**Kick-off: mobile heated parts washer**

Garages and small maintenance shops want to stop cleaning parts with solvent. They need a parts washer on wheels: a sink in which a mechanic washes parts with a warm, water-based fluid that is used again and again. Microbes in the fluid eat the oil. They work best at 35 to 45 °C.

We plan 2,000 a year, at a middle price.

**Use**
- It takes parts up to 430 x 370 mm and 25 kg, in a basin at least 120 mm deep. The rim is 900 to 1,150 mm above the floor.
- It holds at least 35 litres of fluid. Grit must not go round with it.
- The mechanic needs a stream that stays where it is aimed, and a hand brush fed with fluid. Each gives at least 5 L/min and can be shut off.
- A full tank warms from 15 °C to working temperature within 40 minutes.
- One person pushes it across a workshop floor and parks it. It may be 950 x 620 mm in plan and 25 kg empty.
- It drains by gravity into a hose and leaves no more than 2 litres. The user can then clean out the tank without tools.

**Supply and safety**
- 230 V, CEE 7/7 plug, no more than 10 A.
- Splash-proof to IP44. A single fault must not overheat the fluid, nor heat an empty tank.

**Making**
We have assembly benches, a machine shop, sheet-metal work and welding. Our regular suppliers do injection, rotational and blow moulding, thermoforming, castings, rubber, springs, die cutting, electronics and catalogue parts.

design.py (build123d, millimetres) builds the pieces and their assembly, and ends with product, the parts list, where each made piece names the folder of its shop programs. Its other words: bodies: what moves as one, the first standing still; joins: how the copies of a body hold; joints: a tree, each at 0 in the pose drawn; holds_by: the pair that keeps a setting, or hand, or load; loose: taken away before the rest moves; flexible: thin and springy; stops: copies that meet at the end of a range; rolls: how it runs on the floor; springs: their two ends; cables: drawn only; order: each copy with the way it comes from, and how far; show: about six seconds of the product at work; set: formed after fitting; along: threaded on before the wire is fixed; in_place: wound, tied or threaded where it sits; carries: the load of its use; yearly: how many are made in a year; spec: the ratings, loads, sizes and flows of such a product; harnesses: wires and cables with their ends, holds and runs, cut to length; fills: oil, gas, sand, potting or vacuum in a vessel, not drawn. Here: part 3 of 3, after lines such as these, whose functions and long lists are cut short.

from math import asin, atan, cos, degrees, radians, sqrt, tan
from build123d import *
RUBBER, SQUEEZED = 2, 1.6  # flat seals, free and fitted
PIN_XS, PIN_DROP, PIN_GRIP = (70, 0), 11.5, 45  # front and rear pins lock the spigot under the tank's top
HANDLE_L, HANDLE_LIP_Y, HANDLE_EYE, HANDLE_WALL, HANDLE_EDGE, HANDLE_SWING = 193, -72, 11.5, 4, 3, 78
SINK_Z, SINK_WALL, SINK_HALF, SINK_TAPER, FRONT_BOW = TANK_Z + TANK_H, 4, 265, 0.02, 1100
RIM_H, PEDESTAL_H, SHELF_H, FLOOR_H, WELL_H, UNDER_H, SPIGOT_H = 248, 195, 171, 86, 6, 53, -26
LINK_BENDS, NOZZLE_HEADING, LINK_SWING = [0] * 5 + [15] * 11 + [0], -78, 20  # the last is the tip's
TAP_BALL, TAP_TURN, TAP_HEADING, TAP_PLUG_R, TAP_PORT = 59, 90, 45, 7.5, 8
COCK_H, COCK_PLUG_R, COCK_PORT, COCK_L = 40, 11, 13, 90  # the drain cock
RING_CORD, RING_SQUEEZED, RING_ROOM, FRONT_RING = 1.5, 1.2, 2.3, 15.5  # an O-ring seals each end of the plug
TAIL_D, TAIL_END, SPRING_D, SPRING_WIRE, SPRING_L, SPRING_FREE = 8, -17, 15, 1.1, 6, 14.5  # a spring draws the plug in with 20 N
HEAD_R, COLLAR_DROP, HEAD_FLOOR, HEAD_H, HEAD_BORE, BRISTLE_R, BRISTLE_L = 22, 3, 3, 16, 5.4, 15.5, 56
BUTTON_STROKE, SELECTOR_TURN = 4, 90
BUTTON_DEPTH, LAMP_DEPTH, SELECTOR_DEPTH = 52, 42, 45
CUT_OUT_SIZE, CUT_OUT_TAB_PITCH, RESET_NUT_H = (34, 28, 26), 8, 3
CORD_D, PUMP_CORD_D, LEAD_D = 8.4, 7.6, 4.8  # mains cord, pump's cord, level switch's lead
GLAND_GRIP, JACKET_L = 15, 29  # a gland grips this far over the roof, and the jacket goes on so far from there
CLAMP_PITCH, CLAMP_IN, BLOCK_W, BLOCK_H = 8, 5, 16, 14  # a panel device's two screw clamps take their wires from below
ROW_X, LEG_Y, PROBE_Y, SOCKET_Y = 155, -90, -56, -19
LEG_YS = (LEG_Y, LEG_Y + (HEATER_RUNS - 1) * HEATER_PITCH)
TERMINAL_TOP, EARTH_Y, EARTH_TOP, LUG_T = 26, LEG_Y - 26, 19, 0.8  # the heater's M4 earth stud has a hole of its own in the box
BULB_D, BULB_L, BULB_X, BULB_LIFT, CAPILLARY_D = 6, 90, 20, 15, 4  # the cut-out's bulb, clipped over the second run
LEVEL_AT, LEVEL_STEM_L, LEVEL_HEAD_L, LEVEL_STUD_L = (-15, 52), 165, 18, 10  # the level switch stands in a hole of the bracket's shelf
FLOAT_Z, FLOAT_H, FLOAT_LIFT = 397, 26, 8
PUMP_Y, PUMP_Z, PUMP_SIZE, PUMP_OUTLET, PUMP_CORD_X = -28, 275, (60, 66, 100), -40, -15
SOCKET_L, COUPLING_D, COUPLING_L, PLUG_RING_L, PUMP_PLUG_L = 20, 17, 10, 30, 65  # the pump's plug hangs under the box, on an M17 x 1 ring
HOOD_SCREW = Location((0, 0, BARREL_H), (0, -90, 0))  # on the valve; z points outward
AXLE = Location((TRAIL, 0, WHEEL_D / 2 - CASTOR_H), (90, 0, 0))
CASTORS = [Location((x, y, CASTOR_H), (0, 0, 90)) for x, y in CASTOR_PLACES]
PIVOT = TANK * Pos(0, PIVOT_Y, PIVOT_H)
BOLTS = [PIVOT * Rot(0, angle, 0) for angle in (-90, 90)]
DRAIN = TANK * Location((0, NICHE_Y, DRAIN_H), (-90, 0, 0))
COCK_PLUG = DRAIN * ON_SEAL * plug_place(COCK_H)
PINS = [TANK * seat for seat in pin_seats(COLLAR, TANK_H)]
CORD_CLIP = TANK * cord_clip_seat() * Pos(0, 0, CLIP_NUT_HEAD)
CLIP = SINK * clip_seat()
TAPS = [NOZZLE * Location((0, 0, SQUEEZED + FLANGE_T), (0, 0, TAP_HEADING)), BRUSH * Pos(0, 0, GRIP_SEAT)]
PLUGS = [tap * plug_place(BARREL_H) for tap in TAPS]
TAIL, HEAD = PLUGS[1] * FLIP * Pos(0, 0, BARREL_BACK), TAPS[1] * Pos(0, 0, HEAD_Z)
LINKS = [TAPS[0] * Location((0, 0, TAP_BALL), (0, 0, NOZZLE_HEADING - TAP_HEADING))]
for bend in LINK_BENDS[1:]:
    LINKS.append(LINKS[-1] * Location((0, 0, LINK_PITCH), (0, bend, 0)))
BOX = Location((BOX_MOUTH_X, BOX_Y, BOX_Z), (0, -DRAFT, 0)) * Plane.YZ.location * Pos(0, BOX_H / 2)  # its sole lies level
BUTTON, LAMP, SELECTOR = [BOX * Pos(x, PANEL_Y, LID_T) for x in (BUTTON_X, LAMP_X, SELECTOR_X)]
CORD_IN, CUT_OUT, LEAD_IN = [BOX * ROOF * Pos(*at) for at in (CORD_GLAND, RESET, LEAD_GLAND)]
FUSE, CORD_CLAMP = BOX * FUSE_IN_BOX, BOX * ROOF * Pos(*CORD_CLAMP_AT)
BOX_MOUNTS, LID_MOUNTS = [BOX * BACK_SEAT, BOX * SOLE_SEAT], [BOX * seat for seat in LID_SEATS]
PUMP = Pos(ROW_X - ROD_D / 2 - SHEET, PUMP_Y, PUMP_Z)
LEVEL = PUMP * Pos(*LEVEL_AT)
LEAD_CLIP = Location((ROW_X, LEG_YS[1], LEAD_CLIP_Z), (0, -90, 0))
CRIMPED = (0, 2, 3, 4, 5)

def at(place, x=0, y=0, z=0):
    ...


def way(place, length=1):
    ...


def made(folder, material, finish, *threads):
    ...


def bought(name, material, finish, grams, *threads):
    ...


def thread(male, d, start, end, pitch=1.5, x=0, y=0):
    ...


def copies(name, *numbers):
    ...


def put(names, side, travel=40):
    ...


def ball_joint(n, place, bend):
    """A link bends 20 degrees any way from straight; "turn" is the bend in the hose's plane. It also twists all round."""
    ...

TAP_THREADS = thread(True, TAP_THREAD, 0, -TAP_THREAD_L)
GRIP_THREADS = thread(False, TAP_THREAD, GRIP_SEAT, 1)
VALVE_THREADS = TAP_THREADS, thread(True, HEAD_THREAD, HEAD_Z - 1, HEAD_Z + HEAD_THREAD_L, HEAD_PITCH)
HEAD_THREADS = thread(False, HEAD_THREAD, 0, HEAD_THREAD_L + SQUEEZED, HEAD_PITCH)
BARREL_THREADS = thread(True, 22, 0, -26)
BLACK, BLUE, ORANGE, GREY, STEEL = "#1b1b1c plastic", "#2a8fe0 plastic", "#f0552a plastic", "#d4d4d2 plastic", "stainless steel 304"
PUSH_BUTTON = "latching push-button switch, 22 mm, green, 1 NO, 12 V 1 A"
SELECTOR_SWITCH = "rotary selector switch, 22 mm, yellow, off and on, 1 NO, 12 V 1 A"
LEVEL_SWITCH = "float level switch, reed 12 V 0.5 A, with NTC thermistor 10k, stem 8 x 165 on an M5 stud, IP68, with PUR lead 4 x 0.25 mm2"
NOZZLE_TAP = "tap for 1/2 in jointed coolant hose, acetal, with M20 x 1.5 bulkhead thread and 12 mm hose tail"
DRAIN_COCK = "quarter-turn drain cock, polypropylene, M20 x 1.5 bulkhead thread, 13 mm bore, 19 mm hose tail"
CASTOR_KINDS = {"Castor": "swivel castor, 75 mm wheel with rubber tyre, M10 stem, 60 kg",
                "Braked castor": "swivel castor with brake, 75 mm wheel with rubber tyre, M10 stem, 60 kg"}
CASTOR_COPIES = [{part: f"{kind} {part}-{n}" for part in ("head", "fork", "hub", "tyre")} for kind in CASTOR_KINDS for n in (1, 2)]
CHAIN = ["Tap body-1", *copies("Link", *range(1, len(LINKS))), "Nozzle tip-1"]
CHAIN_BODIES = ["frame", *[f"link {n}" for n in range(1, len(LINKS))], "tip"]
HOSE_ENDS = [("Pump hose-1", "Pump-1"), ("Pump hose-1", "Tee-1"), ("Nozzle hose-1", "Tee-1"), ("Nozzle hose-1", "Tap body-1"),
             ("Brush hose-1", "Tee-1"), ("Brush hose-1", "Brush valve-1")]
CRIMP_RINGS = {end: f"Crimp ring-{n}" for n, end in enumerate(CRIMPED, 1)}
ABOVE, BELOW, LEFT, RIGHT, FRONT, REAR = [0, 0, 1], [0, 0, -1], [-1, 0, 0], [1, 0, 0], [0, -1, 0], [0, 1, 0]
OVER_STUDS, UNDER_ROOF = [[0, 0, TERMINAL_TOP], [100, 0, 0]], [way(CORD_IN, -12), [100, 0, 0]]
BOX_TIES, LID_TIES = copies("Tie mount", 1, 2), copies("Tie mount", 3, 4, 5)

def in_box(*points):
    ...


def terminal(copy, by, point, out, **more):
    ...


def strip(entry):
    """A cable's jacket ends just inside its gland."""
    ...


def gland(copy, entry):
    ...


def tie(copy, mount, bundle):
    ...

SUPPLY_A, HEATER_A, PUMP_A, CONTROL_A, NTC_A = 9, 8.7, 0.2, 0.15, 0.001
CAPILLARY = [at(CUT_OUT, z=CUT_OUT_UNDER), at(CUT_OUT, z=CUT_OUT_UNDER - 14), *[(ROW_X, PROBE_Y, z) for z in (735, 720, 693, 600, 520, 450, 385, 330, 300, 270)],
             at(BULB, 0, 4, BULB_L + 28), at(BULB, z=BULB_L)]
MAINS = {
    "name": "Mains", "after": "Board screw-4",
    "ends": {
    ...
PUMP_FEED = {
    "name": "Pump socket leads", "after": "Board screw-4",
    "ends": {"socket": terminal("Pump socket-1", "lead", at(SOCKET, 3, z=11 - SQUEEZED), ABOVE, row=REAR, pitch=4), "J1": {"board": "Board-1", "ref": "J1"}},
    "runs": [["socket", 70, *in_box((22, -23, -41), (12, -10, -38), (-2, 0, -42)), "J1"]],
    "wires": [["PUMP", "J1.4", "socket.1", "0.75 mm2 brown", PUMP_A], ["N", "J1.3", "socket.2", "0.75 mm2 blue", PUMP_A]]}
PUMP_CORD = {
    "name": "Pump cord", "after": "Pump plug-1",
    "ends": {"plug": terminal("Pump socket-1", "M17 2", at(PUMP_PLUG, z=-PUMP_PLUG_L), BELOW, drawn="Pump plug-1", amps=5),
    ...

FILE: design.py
# Reed contact and thermistor. The lead rises through a notch of the tank's top; its plug's housing goes on inside the box
LEVEL_CORES = [("1", "+12V", "red", CONTROL_A), ("2", "FULL", "orange", CONTROL_A), ("3", "NTC", "white", NTC_A), ("4", "GND", "black", NTC_A)]
LEVEL_LEAD = {
    "name": "Level switch lead", "after": "Lead clip-1",
    "ends": {"switch": terminal("Level switch head-1", "lead", at(LEVEL, z=LEVEL_STEM_L + LEVEL_HEAD_L), ABOVE), "strip": strip(LEAD_IN),
             "J3": {"board": "Board-1", "ref": "J3", "fitted_in_place": True}},
    "holds": {"clip": {"by": "Lead clip-1", "at": at(LEAD_CLIP, z=BULB_LIFT), "along": ABOVE}, "gland": gland("Gland-1", LEAD_IN)},
    "runs": [["switch", 113, "clip", 395, [138, 65, 640], [136, 112, 710], [136, 118, 800], [144, 90, 843], [152, 52, 843], "gland", JACKET_L, "strip"],
             {"via": ["strip", 62, *in_box((80, 14, -43), (84, 11, -30), (94, 11, -25), (102, 12, -34)), "J3"], "cover": "grey sleeve"}],
    "cables": [{"kind": "4x0.25 PUR cable", "d": LEAD_D, "from": "switch", "to": "strip",
                "cores": [[net, pin, pin, colour, amps] for pin, net, colour, amps in LEVEL_CORES]}],
    "wires": [[net, f"strip.{pin}", f"J3.{pin}", f"0.25 mm2 {colour}", amps] for pin, net, colour, amps in LEVEL_CORES]}

# Wired in the lid on the bench; its loop lets the lid lie open below the box while J2 is plugged
PANEL = {
    "name": "Panel", "after": LID_TIES[-1],
    "ends": {"J2": {"board": "Board-1", "ref": "J2"},
             **{name: terminal(copy, "ferrule", at(device, 0, -BLOCK_H / 2, CLAMP_IN - depth), way(device * Rot(90, 0, 0)), row=REAR, pitch=CLAMP_PITCH)
                for name, copy, device, depth in (("selector", "Heat switch-1", SELECTOR, SELECTOR_DEPTH), ("lamp", "Lamp-1", LAMP, LAMP_DEPTH),
                                                  ("button", "Pump switch-1", BUTTON, BUTTON_DEPTH))}},
    "holds": {f"lid {n}": tie(copy, mount, d) for n, copy, mount, d in zip((1, 2, 3), LID_TIES, LID_MOUNTS, (6, 5, 4))},
    "runs": [{"via": ["J2", 140, *in_box((102, -4, -26), (98, 8, -6), (92, 2, 12), (80, -20, 15)), "lid 1",
                      76, *in_box((12, -21, 12)), "lid 2", 47, "lid 3"], "cover": "grey sleeve"},
             ["lid 1", 52, "selector"], ["lid 2", 50, "lamp"], ["lid 3", 58, "button"]],
    "wires": [[net, f"J2.{pin}", clamp, f"AWG22 {colour}", CONTROL_A] for pin, (net, clamp, colour) in enumerate((
        ("FULL", "button.1", "orange"), ("RUN", "button.2", "violet"), ("FULL", "selector.1", "orange"), ("HEAT", "selector.2", "red"),
        ("HEAT", "lamp.1", "red"), ("SINK", "lamp.2", "black")), 1)]}

product = {
    "name": "Mobile heated parts washer, 40 litres",
    "yearly": 2000,
    "pieces": {
        "Base": made("base", "HDPE", BLACK),
        "Tank": made("tank", "HDPE", BLACK),
        "Sink": made("sink", "HDPE", BLACK),
        "Tank handle": made("tank_handle", "HDPE", BLACK),
        "Hose clip": made("hose_clip", "acetal (POM)", BLACK),
        "Flange": made("flange", STEEL, "stainless steel"),
        "Castor plate": made("flange", STEEL, "stainless steel"),
        "Plug spring": made("plug_spring", STEEL, "stainless steel"),
        "Brush valve": made("brush_valve", "PP", BLACK, *VALVE_THREADS),
        "Brush grip": made("brush_grip", "PP", "#e6149b plastic", GRIP_THREADS),
        "Brush hood": made("brush_hood", "PP", BLACK),
        "Brush lever": made("brush_lever", "acetal (POM)", BLACK),
        "Brush head": made("brush_head", "PA6", "#5d6266 plastic", HEAD_THREADS),
        "Control box": made("control_box", "ABS V0", GREY),
        "Lid": made("lid", "ABS V0", GREY),
        "Lid gasket": made("lid_gasket", "foam", "grey foam"),  # soft closed-cell NBR, self-adhesive on the lid's side
        "Board": made("board", "FR4", "green"),
        "Pump bracket": made("pump_bracket", STEEL, "stainless steel"),
        **{f"{kind} {part}": piece for kind, name in CASTOR_KINDS.items() for part, piece in {
            "head": bought(name, "zinc steel", "zinc steel", 63, thread(True, 10, 0, 25)),
            "fork": bought(name, "zinc steel", "zinc steel", 156 if "brake" in name else 118),
            "hub": bought(name, "PP", "#7886a6 plastic", 55),
            "tyre": bought(name, "rubber", "dark grey rubber", 46)}.items()},
        "Tap body": bought(NOZZLE_TAP, "acetal (POM)", BLUE, 22, TAP_THREADS),
        "Tap plug": bought(NOZZLE_TAP, "acetal (POM)", ORANGE, 7),
        "Link": {**bought("segment of 1/2 in jointed coolant hose, acetal, with sprung socket", "acetal (POM)", BLUE, 4), "flexible": True},
        "Nozzle tip": {**bought("round nozzle for 1/2 in jointed coolant hose, acetal, with sprung socket", "acetal (POM)", ORANGE, 4), "flexible": True},
        "Drain cock": bought(DRAIN_COCK, "PP", BLACK, 18, TAP_THREADS),
        "Drain plug": bought(DRAIN_COCK, "HDPE", BLACK, 10),
        "Rivet nut": {**bought("hexagonal rivet nut M10 for walls of 3.5 to 6, zinc steel", "zinc steel", "zinc steel", 11, thread(False, 10, 8, 18)), "set": True},
        "Clip nut": bought("rivet nut M5 for walls of 3 to 5.5, stainless steel", STEEL, "stainless steel", 2, thread(False, 5, 9, 14.5, 0.8)),
        "Sink pin": bought("ring-pull detent pin, 8 mm, grip 45, stainless steel", STEEL, "stainless steel", 26),
        "Plug clip": {**bought("push-on retaining clip for an 8 mm shaft, stainless steel", "stainless spring steel 301", "stainless steel", 0.3), "flexible": True},
        **{name: bought(f"flat washer {size} x 2, NBR 50 Shore A", "rubber NBR", "black rubber", grams) for name, size, grams in (
            ("Seal M20", "20 x 30", 1), ("Seal M16", "16 x 22", 0.5), ("Seal M12", "12 x 15", 0.2), ("Seal M10", "10 x 14", 0.2),
            ("Head seal", "11 x 15", 0.2), ("Earth seal", "4 x 12", 0.3), ("Cord clamp seal", "4 x 12", 0.3))},
        "Heater seal": bought("flat washer 14 x 22 x 2, FKM", "rubber FKM", "black rubber", 1),
        **{name: {"bought": f"ORING {bore}x{RING_CORD}", "material": "rubber NBR"} for name, bore in (("Plug seal", FRONT_RING), ("Tail seal", TAIL_D))},
        "Wall buffer": bought("rubber buffer 15 x 20 with a stainless M4 x 10 stud, NBR", "rubber NBR", "black rubber", 6, thread(True, 4, 0, -10, 0.7)),
        "Pivot sleeve": bought("spacer sleeve 6.4 x 10 x 6, stainless steel", STEEL, "stainless steel", 2),
        "Pivot washer": bought("large washer ISO 7093 M6, stainless steel", STEEL, "stainless steel", 3),
        **{name: {"bought": size, "material": STEEL, "finish": "stainless steel"} for name, size in {
            "Pivot bolt": "ISO7380 M6x25", "Pivot nut": "ISO7040 M6", "Clip screw": "ISO7380 M5x20", "Lid screw": "TAPPING 3.5x16",
            "Board screw": "TAPPING 2.9x8", "Pump screw": "TAPPING 3.5x9.5", "Saddle screw": "ISO7045 M4x10", "Saddle nut": "ISO10511 M4",
            "Heater washer": "ISO7089 M14", "Heater nut": "ISO4035 M14x1.5", "Hood screw": "TAPPING 2.9x8", "Buffer nut": "ISO10511 M4",
            "Earth washer": "ISO7089 M4", "Earth nut": "ISO4032 M4", "Earth lock nut": "ISO10511 M4", "Cord clamp screw": "ISO7045 M4x16",
            "Cord clamp nut": "ISO10511 M4", "Stem washer": "ISO7089 M5", "Stem nut": "ISO7040 M5"}.items()},
        "Saddle": {**bought("one-hole saddle clip 8 mm, M4, stainless steel", STEEL, "stainless steel", 2), "flexible": True},
        "Bulb clip": {**bought("thermostat bulb clip, 6 mm bulb on an 8 mm element, stainless steel", "stainless spring steel 301", "stainless steel", 1), "flexible": True},
        "P-clip": bought("nylon P-clip 17 mm, 12 wide, M5, black", "PA6", BLACK, 2),
        "Cord clamp": {**bought("nylon P-clip 8 mm, 10 wide, M4, black", "PA6", BLACK, 0.75), "flexible": True},
        "Cord clamp washer": bought("large washer ISO 7093 M4, stainless steel", STEEL, "stainless steel", 1),
        "Earth lock washer": bought("toothed lock washer DIN 6797 J for M4, stainless steel", "stainless spring steel 301", "stainless steel", 0.1),
        "Cord clip": bought("snap-in cable clip 8 mm, 12 wide, M5, nylon, black", "PA6", BLACK, 1),
        "Lead clip": {**bought("cable clip with rounded edges, 5 mm cable on an 8 mm tube, stainless steel", "stainless spring steel 301", "stainless steel", 1), "flexible": True},
        "Tie mount": bought("self-adhesive cable tie mount 12.5 x 12.5, nylon, acrylic adhesive, for 2.5 mm ties", "PA6", "white plastic", 0.3),
        "Filter sock": bought("filter sock 50 micron, 80 x 150, polypropylene felt, with collar", "felt", "white", 30),
        "Bristles": bought("nylon bristle knot 31 x 56", "PA6", "#3a3a3a plastic", 20),
        "Tee": bought("barbed hose tee 12 mm, polypropylene", "PP", BLACK, 7),
        **{name: bought(f"NBR hose 12 x 17, {length} m", "rubber NBR", "black rubber", round(140 * length))
           for name, length in (("Pump hose", 0.79), ("Nozzle hose", 0.22), ("Brush hose", 1.5))},
        "Crimp ring": bought("hose crimp ring 17 mm, band 8 x 0.6, stainless steel", STEEL, "stainless steel", 2),
        "Wing clamp": bought("worm-drive hose clamp 12 to 20 mm with a wing key, stainless steel", STEEL, "stainless steel", 15),
        "Pump switch": bought(PUSH_BUTTON, "PA6", "dark grey plastic", 35, BARREL_THREADS),
        "Pump button": bought(PUSH_BUTTON, "PC", "#1f9e3a plastic", 3),
        "Heat switch": bought(SELECTOR_SWITCH, "PA6", "dark grey plastic", 35, BARREL_THREADS),
        "Heat knob": bought(SELECTOR_SWITCH, "PC", "#f2a516 plastic", 5),
        "Lamp": bought("LED indicator lamp, 22 mm, white, 12 V 0.2 W", "PC", "white plastic", 18, BARREL_THREADS),
        "Panel nut": bought("panel nut M22 x 1.5, nylon", "PA6", BLACK, 2, thread(False, 22, 0, 5)),
        "Cord gland": bought("nylon cable gland with strain relief, M20 x 1.5", "PA6", "light grey plastic", 11, thread(True, 20, 0, -11)),
        "Gland": bought("nylon cable gland with strain relief, M16 x 1.5", "PA6", "light grey plastic", 6, thread(True, 16, 0, -11)),
        "Probe gland": bought("nylon cable gland, M16 x 1.5, clamping 2 to 6.5 mm", "PA6", "light grey plastic", 6, thread(True, 16, 0, -11)),
        "Locknut M20": bought("gland locknut M20 x 1.5, nylon", "PA6", "light grey plastic", 2, thread(False, 20, 0, 6)),
        "Locknut M16": bought("gland locknut M16 x 1.5, nylon", "PA6", "light grey plastic", 1, thread(False, 16, 0, 5)),
        "Cut-out": bought("capillary safety thermostat, two-pole thermal cut-out 55 C, hand reset, 230 V 16 A, 6.3 mm tabs, with earth tab", "zinc steel", "zinc steel", 60,
                          thread(True, 10, 0, 13, 1)),
        "Cut-out bulb": bought("the safety thermostat's bulb 6 x 90, stainless steel, on its sleeved capillary", STEEL, "stainless steel", 10),
        "Cut-out nut": bought("panel nut M10 x 1, brass", "brass C360", "nickel", 2, thread(False, 10, 0, RESET_NUT_H, 1)),
        "Reset cap": bought("cap nut M10 x 1 for a reset button, nylon", "PA6", "light grey plastic", 3, thread(False, 10, 0, 12, 1)),
        "Fuse holder": bought("sealed panel fuse holder 5 x 20, IP67, 250 V 16 A, 6.3 mm tabs, with fuse T 12.5 A", "PBT-GF30 V0", BLACK, 9, thread(True, 12, 0, -12, 1)),
        "Fuse holder nut": bought("panel nut M12 x 1, nylon", "PA6", BLACK, 1, thread(False, 12, 0, 4, 1)),
        "Heater": bought("tubular immersion heater 230 V 2000 W, 8 mm, serpentine, M14 bushes, 6.3 mm tabs, M4 earth stud", STEEL, "stainless steel", 650,
                         *[thread(True, 14, -SQUEEZED, 13, x=ROW_X, y=y) for y in LEG_YS], thread(True, 4, 0, EARTH_TOP, 0.7, ROW_X, EARTH_Y)),
        "Level switch head": bought(LEVEL_SWITCH, "PP", BLACK, 2),
        "Level switch stem": bought(LEVEL_SWITCH, "PP", "grey plastic", 14, thread(True, 5, 0, -LEVEL_STUD_L, 0.8)),
        "Float": bought(LEVEL_SWITCH, "PP", "white plastic", 8),
        "Pump": bought("submersible magnet-rotor pump 230 V 25 W, 1200 l/h, 0.25 bar, class II, thermally protected, IP68", "PP", "light grey plastic", 450),
        "Pump socket": bought("keyed circular panel socket M17, 2 female contacts, 250 V 5 A, IP68, M20 x 1.5 stem, with 0.75 mm2 leads", "PA6", "grey plastic", 18,
                              thread(True, 20, 0, 11), thread(True, COUPLING_D, -SOCKET_L, -SOCKET_L - COUPLING_L, 1)),
        "Pump plug": bought("keyed circular cable plug M17 with threaded ring and cord grip, 2 pins, 250 V 5 A, IP68", "PA6", "grey plastic", 18,
                            thread(False, COUPLING_D, 0, -COUPLING_L, 1)),
        "Mains plug": bought("earthed mains plug CEE 7/7, 230 V 16 A, with two-pole 30 mA RCD and 2 m rubber cord 3 x 1.5 mm2", "PVC", BLACK, 400),
    },
    "bodies": {
        "frame": ["Base-1"], "handle": ["Tank handle-1"], "tap": ["Tap plug-1"], "lever": ["Brush lever-1", "Plug clip-1"], "drain": ["Drain plug-1"],
        "button": ["Pump button-1"], "knob": ["Heat knob-1"], "float": ["Float-1"], "pin 1": ["Sink pin-1"], "pin 2": ["Sink pin-2"],
        **{body: [link] for body, link in zip(CHAIN_BODIES[1:], CHAIN[1:])},
        **{f"fork {n}": [c["fork"]] for n, c in enumerate(CASTOR_COPIES, 1)},
        **{f"wheel {n}": [c["hub"], c["tyre"]] for n, c in enumerate(CASTOR_COPIES, 1)},
    },
    "joins": [
        *[[nut, "Base-1", "stake"] for nut in copies("Rivet nut", 1, 2, 3, 4)],  # the castors' stems are screwed in with thread lock
        *[[nut, "Sink-1", "crimp"] for nut in copies("Clip nut", 1, 2, 3, 4)], ["Clip nut-5", "Tank-1", "crimp"],
        ["Tank-1", "Base-1", "rests"], ["Filter sock-1", "Sink-1", "rests"],
        ["Sink-1", "Tank-1", "rests"],  # the two pins keep it from tipping under a hand on its bar
        ["Control box-1", "Tank-1", "snap"], ["Lid gasket-1", "Lid-1", "glue"], *[[socket, ball, "snap"] for ball, socket in zip(CHAIN, CHAIN[1:])],
        ["Brush grip-1", "Sink-1", "rests"],
        ["Brush hood-1", "Brush grip-1", "snap"], ["Bristles-1", "Brush head-1", "glue"], ["Plug clip-1", "Brush lever-1", "clamp"],
        *[[saddle, "Heater-1", "clamp"] for saddle in copies("Saddle", 1, 2, 3, 4)],
        *[[clip, rod, "clamp"] for clip in copies("Bulb clip", 1, 2) for rod in ("Heater-1", "Cut-out bulb-1")],
        ["Lead clip-1", "Heater-1", "clamp"], *[[mount, "Control box-1", "glue"] for mount in BOX_TIES], *[[mount, "Lid-1", "glue"] for mount in LID_TIES],
        ["P-clip-1", "Nozzle hose-1", "clamp"], ["P-clip-2", "Brush hose-1", "clamp"],
        *[[hose, fitting, "press"] for hose, fitting in HOSE_ENDS],
        *[[ring, HOSE_ENDS[n][0], "crimp"] for n, ring in CRIMP_RINGS.items()], ["Wing clamp-1", "Pump hose-1", "clamp"],
    ],
    "springs": [{"copy": "Plug spring-1", "from": ["frame", at(TAIL)], "to": ["lever", at(TAIL, z=SPRING_L)]}],
    "joints": [
        {"name": "handle", "type": "hinge", "on": "frame", "moves": "handle", "at": at(PIVOT), "axis": LEFT, "range": [0, HANDLE_SWING], "holds_by": "hand"},
        *[{"name": name, "type": "hinge", "on": "frame", "moves": name, "at": at(place), "axis": way(place), "range": [0, TAP_TURN], "holds_by": pair}
          for name, place, pair in (("tap", PLUGS[0], ["Tap plug-1", "Tap body-1"]), ("lever", PLUGS[1], ["Brush lever-1", "Brush valve-1"]),
                                    ("drain", COCK_PLUG, ["Drain plug-1", "Drain cock-1"]))],
        {"name": "button", "type": "slide", "on": "frame", "moves": "button", "at": at(BUTTON), "axis": way(BUTTON, -1), "range": [0, BUTTON_STROKE],
         "holds_by": ["Pump button-1", "Pump switch-1"]},
        {"name": "knob", "type": "hinge", "on": "frame", "moves": "knob", "at": at(SELECTOR), "axis": way(SELECTOR, -1), "range": [0, SELECTOR_TURN],
         "holds_by": ["Heat knob-1", "Heat switch-1"]},
        {"name": "float", "type": "slide", "on": "frame", "moves": "float", "at": at(LEVEL, z=FLOAT_Z - PUMP_Z), "axis": ABOVE, "range": [0, FLOAT_LIFT],
         "holds_by": "load"},
        *[{"name": f"pin {n}", "type": "slide", "on": "frame", "moves": f"pin {n}", "at": at(p), "axis": way(p), "range": [0, PIN_GRIP + 10], "loose": True}
          for n, p in enumerate(PINS, 1)],  # a pin's ball holds it in until it is pulled with 25 N
        *[ball_joint(n, place, bend) for n, (place, bend) in enumerate(zip(LINKS, LINK_BENDS))],
        *[{"name": f"swivel {n}", "type": "hinge", "on": "frame", "moves": f"fork {n}", "at": at(p), "axis": ABOVE} for n, p in enumerate(CASTORS, 1)],
        *[{"name": f"wheel {n}", "type": "hinge", "on": f"fork {n}", "moves": f"wheel {n}", "at": at(p * AXLE), "axis": RIGHT} for n, p in enumerate(CASTORS, 1)],
    ],
    "stops": [
        *[{"joint": "handle", "at": angle, "between": ["Tank handle-1", "Tank-1"]} for angle in (0, HANDLE_SWING)],
        *[{"joint": "lever", "at": angle, "between": ["Brush lever-1", "Brush valve-1"]} for angle in (0, TAP_TURN)],
        *[{"joint": "float", "at": lift, "between": ["Float-1", "Level switch stem-1"]} for lift in (0, FLOAT_LIFT)],
    ],
    "rolls": {"along": FRONT, "wheels": [[f"wheel {n}", c["tyre"]] for n, c in enumerate(CASTOR_COPIES, 1)]},
    "cables": [{"d": CAPILLARY_D, "finish": "stainless steel", "through": [["frame", list(point)] for point in CAPILLARY]}],
    "harnesses": [MAINS, PUMP_FEED, PUMP_CORD, LEVEL_LEAD, PANEL],
    "order": [
        {"put": ["Base-1"]}, put(copies("Rivet nut", 1, 2, 3, 4), BELOW), put(copies("Castor plate", 1, 2, 3, 4), BELOW),

        *[put(list(c.values()), BELOW) for c in CASTOR_COPIES],
        {"group": "tank", "steps": [
            {"put": ["Tank-1"]}, put(["Seal M20-4"], REAR), put(["Drain cock-1", "Drain plug-1"], REAR),
            {"put": ["Locknut M20-4"], "path": [[0, -14, 0], [0, 0, 700]]},
            put(["Clip nut-5"], way(CORD_CLIP)), put(["Cord clip-1"], way(CORD_CLIP)), put(["Clip screw-5"], way(CORD_CLIP)),
            put(copies("Pivot washer", 5, 6), FRONT), put(["Tank handle-1"], FRONT, 80),
            *[step for n, p in enumerate(BOLTS, 1) for step in (
                put([f"Pivot sleeve-{n}"], way(p)), put([f"Pivot washer-{n}"], way(p)), put([f"Pivot bolt-{n}"], way(p)),
                {"put": [f"Pivot washer-{n + 2}"], "path": [way(p, -20), [0, 100, 0], [0, 0, 100]]},
                {"put": [f"Pivot nut-{n}"], "path": [way(p, -20), [0, 100, 0], [0, 0, 100]]})]]},
        put(["@tank"], ABOVE, 130),
        {"group": "lid", "steps": [
            {"put": ["Lid-1"]}, put(["Pump switch-1", "Pump button-1"], way(BOX), 70), put(["Lamp-1"], way(BOX), 70),
            put(["Heat switch-1", "Heat knob-1"], way(BOX), 70), put(copies("Panel nut", 1, 2, 3), way(BOX, -1), 70),
            put(["Lid gasket-1"], way(BOX, -1), 70), put(LID_TIES, way(BOX, -1), 70)]},
        {"group": "pump", "steps": [{"put": ["Pump bracket-1"]}, put(["Pump-1"], LEFT, 70), put(copies("Pump screw", 1, 2), RIGHT),
                                    put(["Wall buffer-1"], RIGHT), put(["Buffer nut-1"], LEFT, 70)]},
        {"group": "module", "steps": [
            {"put": ["Control box-1"]}, put(BOX_TIES[:1], way(BOX), 100), {"put": BOX_TIES[1:], "path": [[0, 0, 10], [100, 0, 0]]},
            put(["Seal M20-2", "Seal M16-1", "Seal M10-1"], way(CORD_IN)), put(["Cord gland-1", "Gland-1"], way(CORD_IN)),
            {"put": ["Locknut M20-2", "Locknut M16-1"], "path": UNDER_ROOF},
            put(["Seal M12-1"], way(FUSE)), put(["Fuse holder-1"], way(FUSE), 50), put(["Fuse holder nut-1"], way(BOX), 100),
            put(["Seal M20-3"], BELOW), put(["Pump socket-1"], BELOW), {"put": ["Locknut M20-3"], "path": [[0, 0, 12], [100, 0, 0]]},
            put([*copies("Heater seal", 1, 2), "Earth seal-1"], BELOW), put(["Heater-1"], BELOW, 530),
            *[{"put": names, "path": OVER_STUDS} for names in (copies("Heater washer", 1, 2), copies("Heater nut", 1, 2), ["Earth washer-1"], ["Earth nut-1"])],
            {"put": ["Board-1"], "path": [[2, 0, 0], [0, -47, 0], way(BOX, 100)]}, put(copies("Board screw", 1, 2, 3, 4), way(BOX), 100),
            # The cut-out's bulb is led down through the locknut, the sole and the open gland, which then closes on the capillary
            {"put": ["Cut-out-1"], "path": [way(CUT_OUT, -18), [100, 0, 0]]}, put(["Cut-out nut-1"], way(CUT_OUT)), put(["Reset cap-1"], way(CUT_OUT)),
            put(["Seal M16-2"], BELOW), put(["Probe gland-1"], BELOW), {"put": ["Locknut M16-2"], "path": [[0, 0, 12], [100, 0, 0]]},
            *[{"put": [name], "path": OVER_STUDS} for name in ("Earth lock washer-1", "Earth nut-2", "Earth lock nut-1")],
            *[put([name], way(CORD_CLAMP)) for name in ("Cord clamp-1", "Cord clamp washer-2", "Cord clamp screw-1")],
            *[{"put": [f"Cord clamp {part}-1"], "path": UNDER_ROOF} for part in ("seal", "washer", "nut")],
            put(copies("Bulb clip", 1, 2), ABOVE), put(["Cut-out bulb-1"], LEFT, 300),
            put(["@pump"], LEFT, 340), put(copies("Saddle", 1, 2, 3, 4), RIGHT), put(copies("Saddle screw", 1, 2, 3, 4), RIGHT),
            put(copies("Saddle nut", 1, 2, 3, 4), LEFT, 80), put(["Pump plug-1"], BELOW),
            put(["Level switch head-1", "Level switch stem-1", "Float-1"], ABOVE, 130),
            *[{"put": [name], "path": [[0, 0, -12], [0, 60, 0]]} for name in ("Stem washer-1", "Stem nut-1")], put(["Lead clip-1"], LEFT),
            put(["@lid"], way(BOX), 60), put(copies("Lid screw", 1, 2, 3, 4), way(BOX))]},
        put(["@module"], ABOVE, 600),  # the level switch's lead is held toward the large opening, and then slid into its notch
        {"put": ["Pump hose-1"], "in_place": "threaded"}, {"put": [CRIMP_RINGS[0]], "along": "Pump hose-1"},
        {"put": ["Wing clamp-1"], "along": "Pump hose-1"}, put(["Tee-1"], ABOVE),
        {"group": "sink", "steps": [
            {"put": ["Sink-1"]}, put(copies("Clip nut", 1, 2), way(CLIP)), put(["Hose clip-1"], way(CLIP)), put(copies("Clip screw", 1, 2), way(CLIP), 150),
            put(copies("Clip nut", 3, 4), BELOW), put(["Seal M20-1"], ABOVE), put(["Flange-1"], ABOVE), put(["Tap body-1", "Tap plug-1"], ABOVE, 60),
            put(["Locknut M20-1"], BELOW, 170), *[put([link], way(place), 15) for link, place in zip(CHAIN[1:], LINKS)]]},
        put(["@sink"], ABOVE, 60), *[put([f"Sink pin-{n}"], way(p), 60) for n, p in enumerate(PINS, 1)], put(["Filter sock-1"], ABOVE, 400),
        {"group": "brush", "steps": [
            {"put": ["Brush grip-1"]}, put(["Brush valve-1"], ABOVE, 70), put(["Tail seal-1", "Plug seal-1"], way(PLUGS[1])), put(["Brush lever-1"], way(PLUGS[1])),
            put(["Plug spring-1"], way(TAIL)), put(["Plug clip-1"], way(TAIL)), put(["Brush hood-1"], ABOVE, 60), put(["Hood screw-1"], way(TAPS[1] * HOOD_SCREW)),
            put(["Head seal-1"], ABOVE), put(["Brush head-1"], ABOVE), put(["Bristles-1"], ABOVE)]},
        put(["@brush"], ABOVE, 60),
        # Each of these hoses is crimped to its tap on the bench, and goes through the pedestal or the grip ahead of the tap
        {"put": ["Nozzle hose-1", "Brush hose-1"], "in_place": "threaded"},
        *[{"put": [CRIMP_RINGS[end]], "along": HOSE_ENDS[end][0]} for end in CRIMPED[1:]],
        {"put": ["P-clip-1"], "along": "Nozzle hose-1"}, {"put": ["P-clip-2"], "along": "Brush hose-1"}, put(copies("Clip screw", 3, 4), BELOW),
        put(["Mains plug-1"], ABOVE),  # it comes on its cord, and is laid down last
    ],
    "show": [
        {"move": {"roll": 250}, "seconds": 1.2},
        {"move": {"knob": SELECTOR_TURN}, "seconds": 0.6}, {"light": True, "seconds": 0.4},
        {"move": {"button": BUTTON_STROKE}, "seconds": 0.4},
        {"move": {f"link {n}.turn": -12 for n in (12, 13, 14, 15)}, "seconds": 1.2},
        {"move": {"tap": TAP_TURN, "lever": TAP_TURN}, "seconds": 1},
        {"move": {"handle": 60}, "seconds": 1.2},
    ],
    "carries": [{"on": ["Sink-1"], "newtons": 300}],
    "fills": [{"in": "Tank-1", "of": "water", "litres": 40}],  # a water-based cleaner
    "spec": {
        "size": [530, 820, None], "grams": 22000 + 40000,  # with its fluid
        "volts": 230, "watts": 2025, "ip": 44, "hot": {"Heater-1": 70},
        "mates": [["Lid-1", "22 hole", at(place), way(place)] for place in (BUTTON, LAMP, SELECTOR)],
        "loads": [{"on": "Sink-1", "newtons": 300, "way": BELOW, "at": [0, 150, SINK_Z + FLOOR_H]}, {"in": "Brush valve-1", "bar": 0.25}],
        "flows": [
            {"of": "water", "bar": 0.25, "in": at(PUMP, PUMP_OUTLET, 0, 60), "out": at(LINKS[-1], z=29), "open": {"tap": 0}, "shut": {"tap": TAP_TURN}, "bore": 6},
            {"of": "water", "bar": 0.25, "in": at(PUMP, PUMP_OUTLET, 0, 60), "out": at(HEAD, z=HEAD_H - 1), "open": {"lever": TAP_TURN}, "shut": {"lever": 0}, "bore": 6},
            {"of": "water", "bar": 0.04, "in": at(DRAIN, z=-10), "out": at(DRAIN, z=COCK_L - 2), "open": {"drain": TAP_TURN}, "shut": {"drain": 0}, "bore": 12}],
    },
}
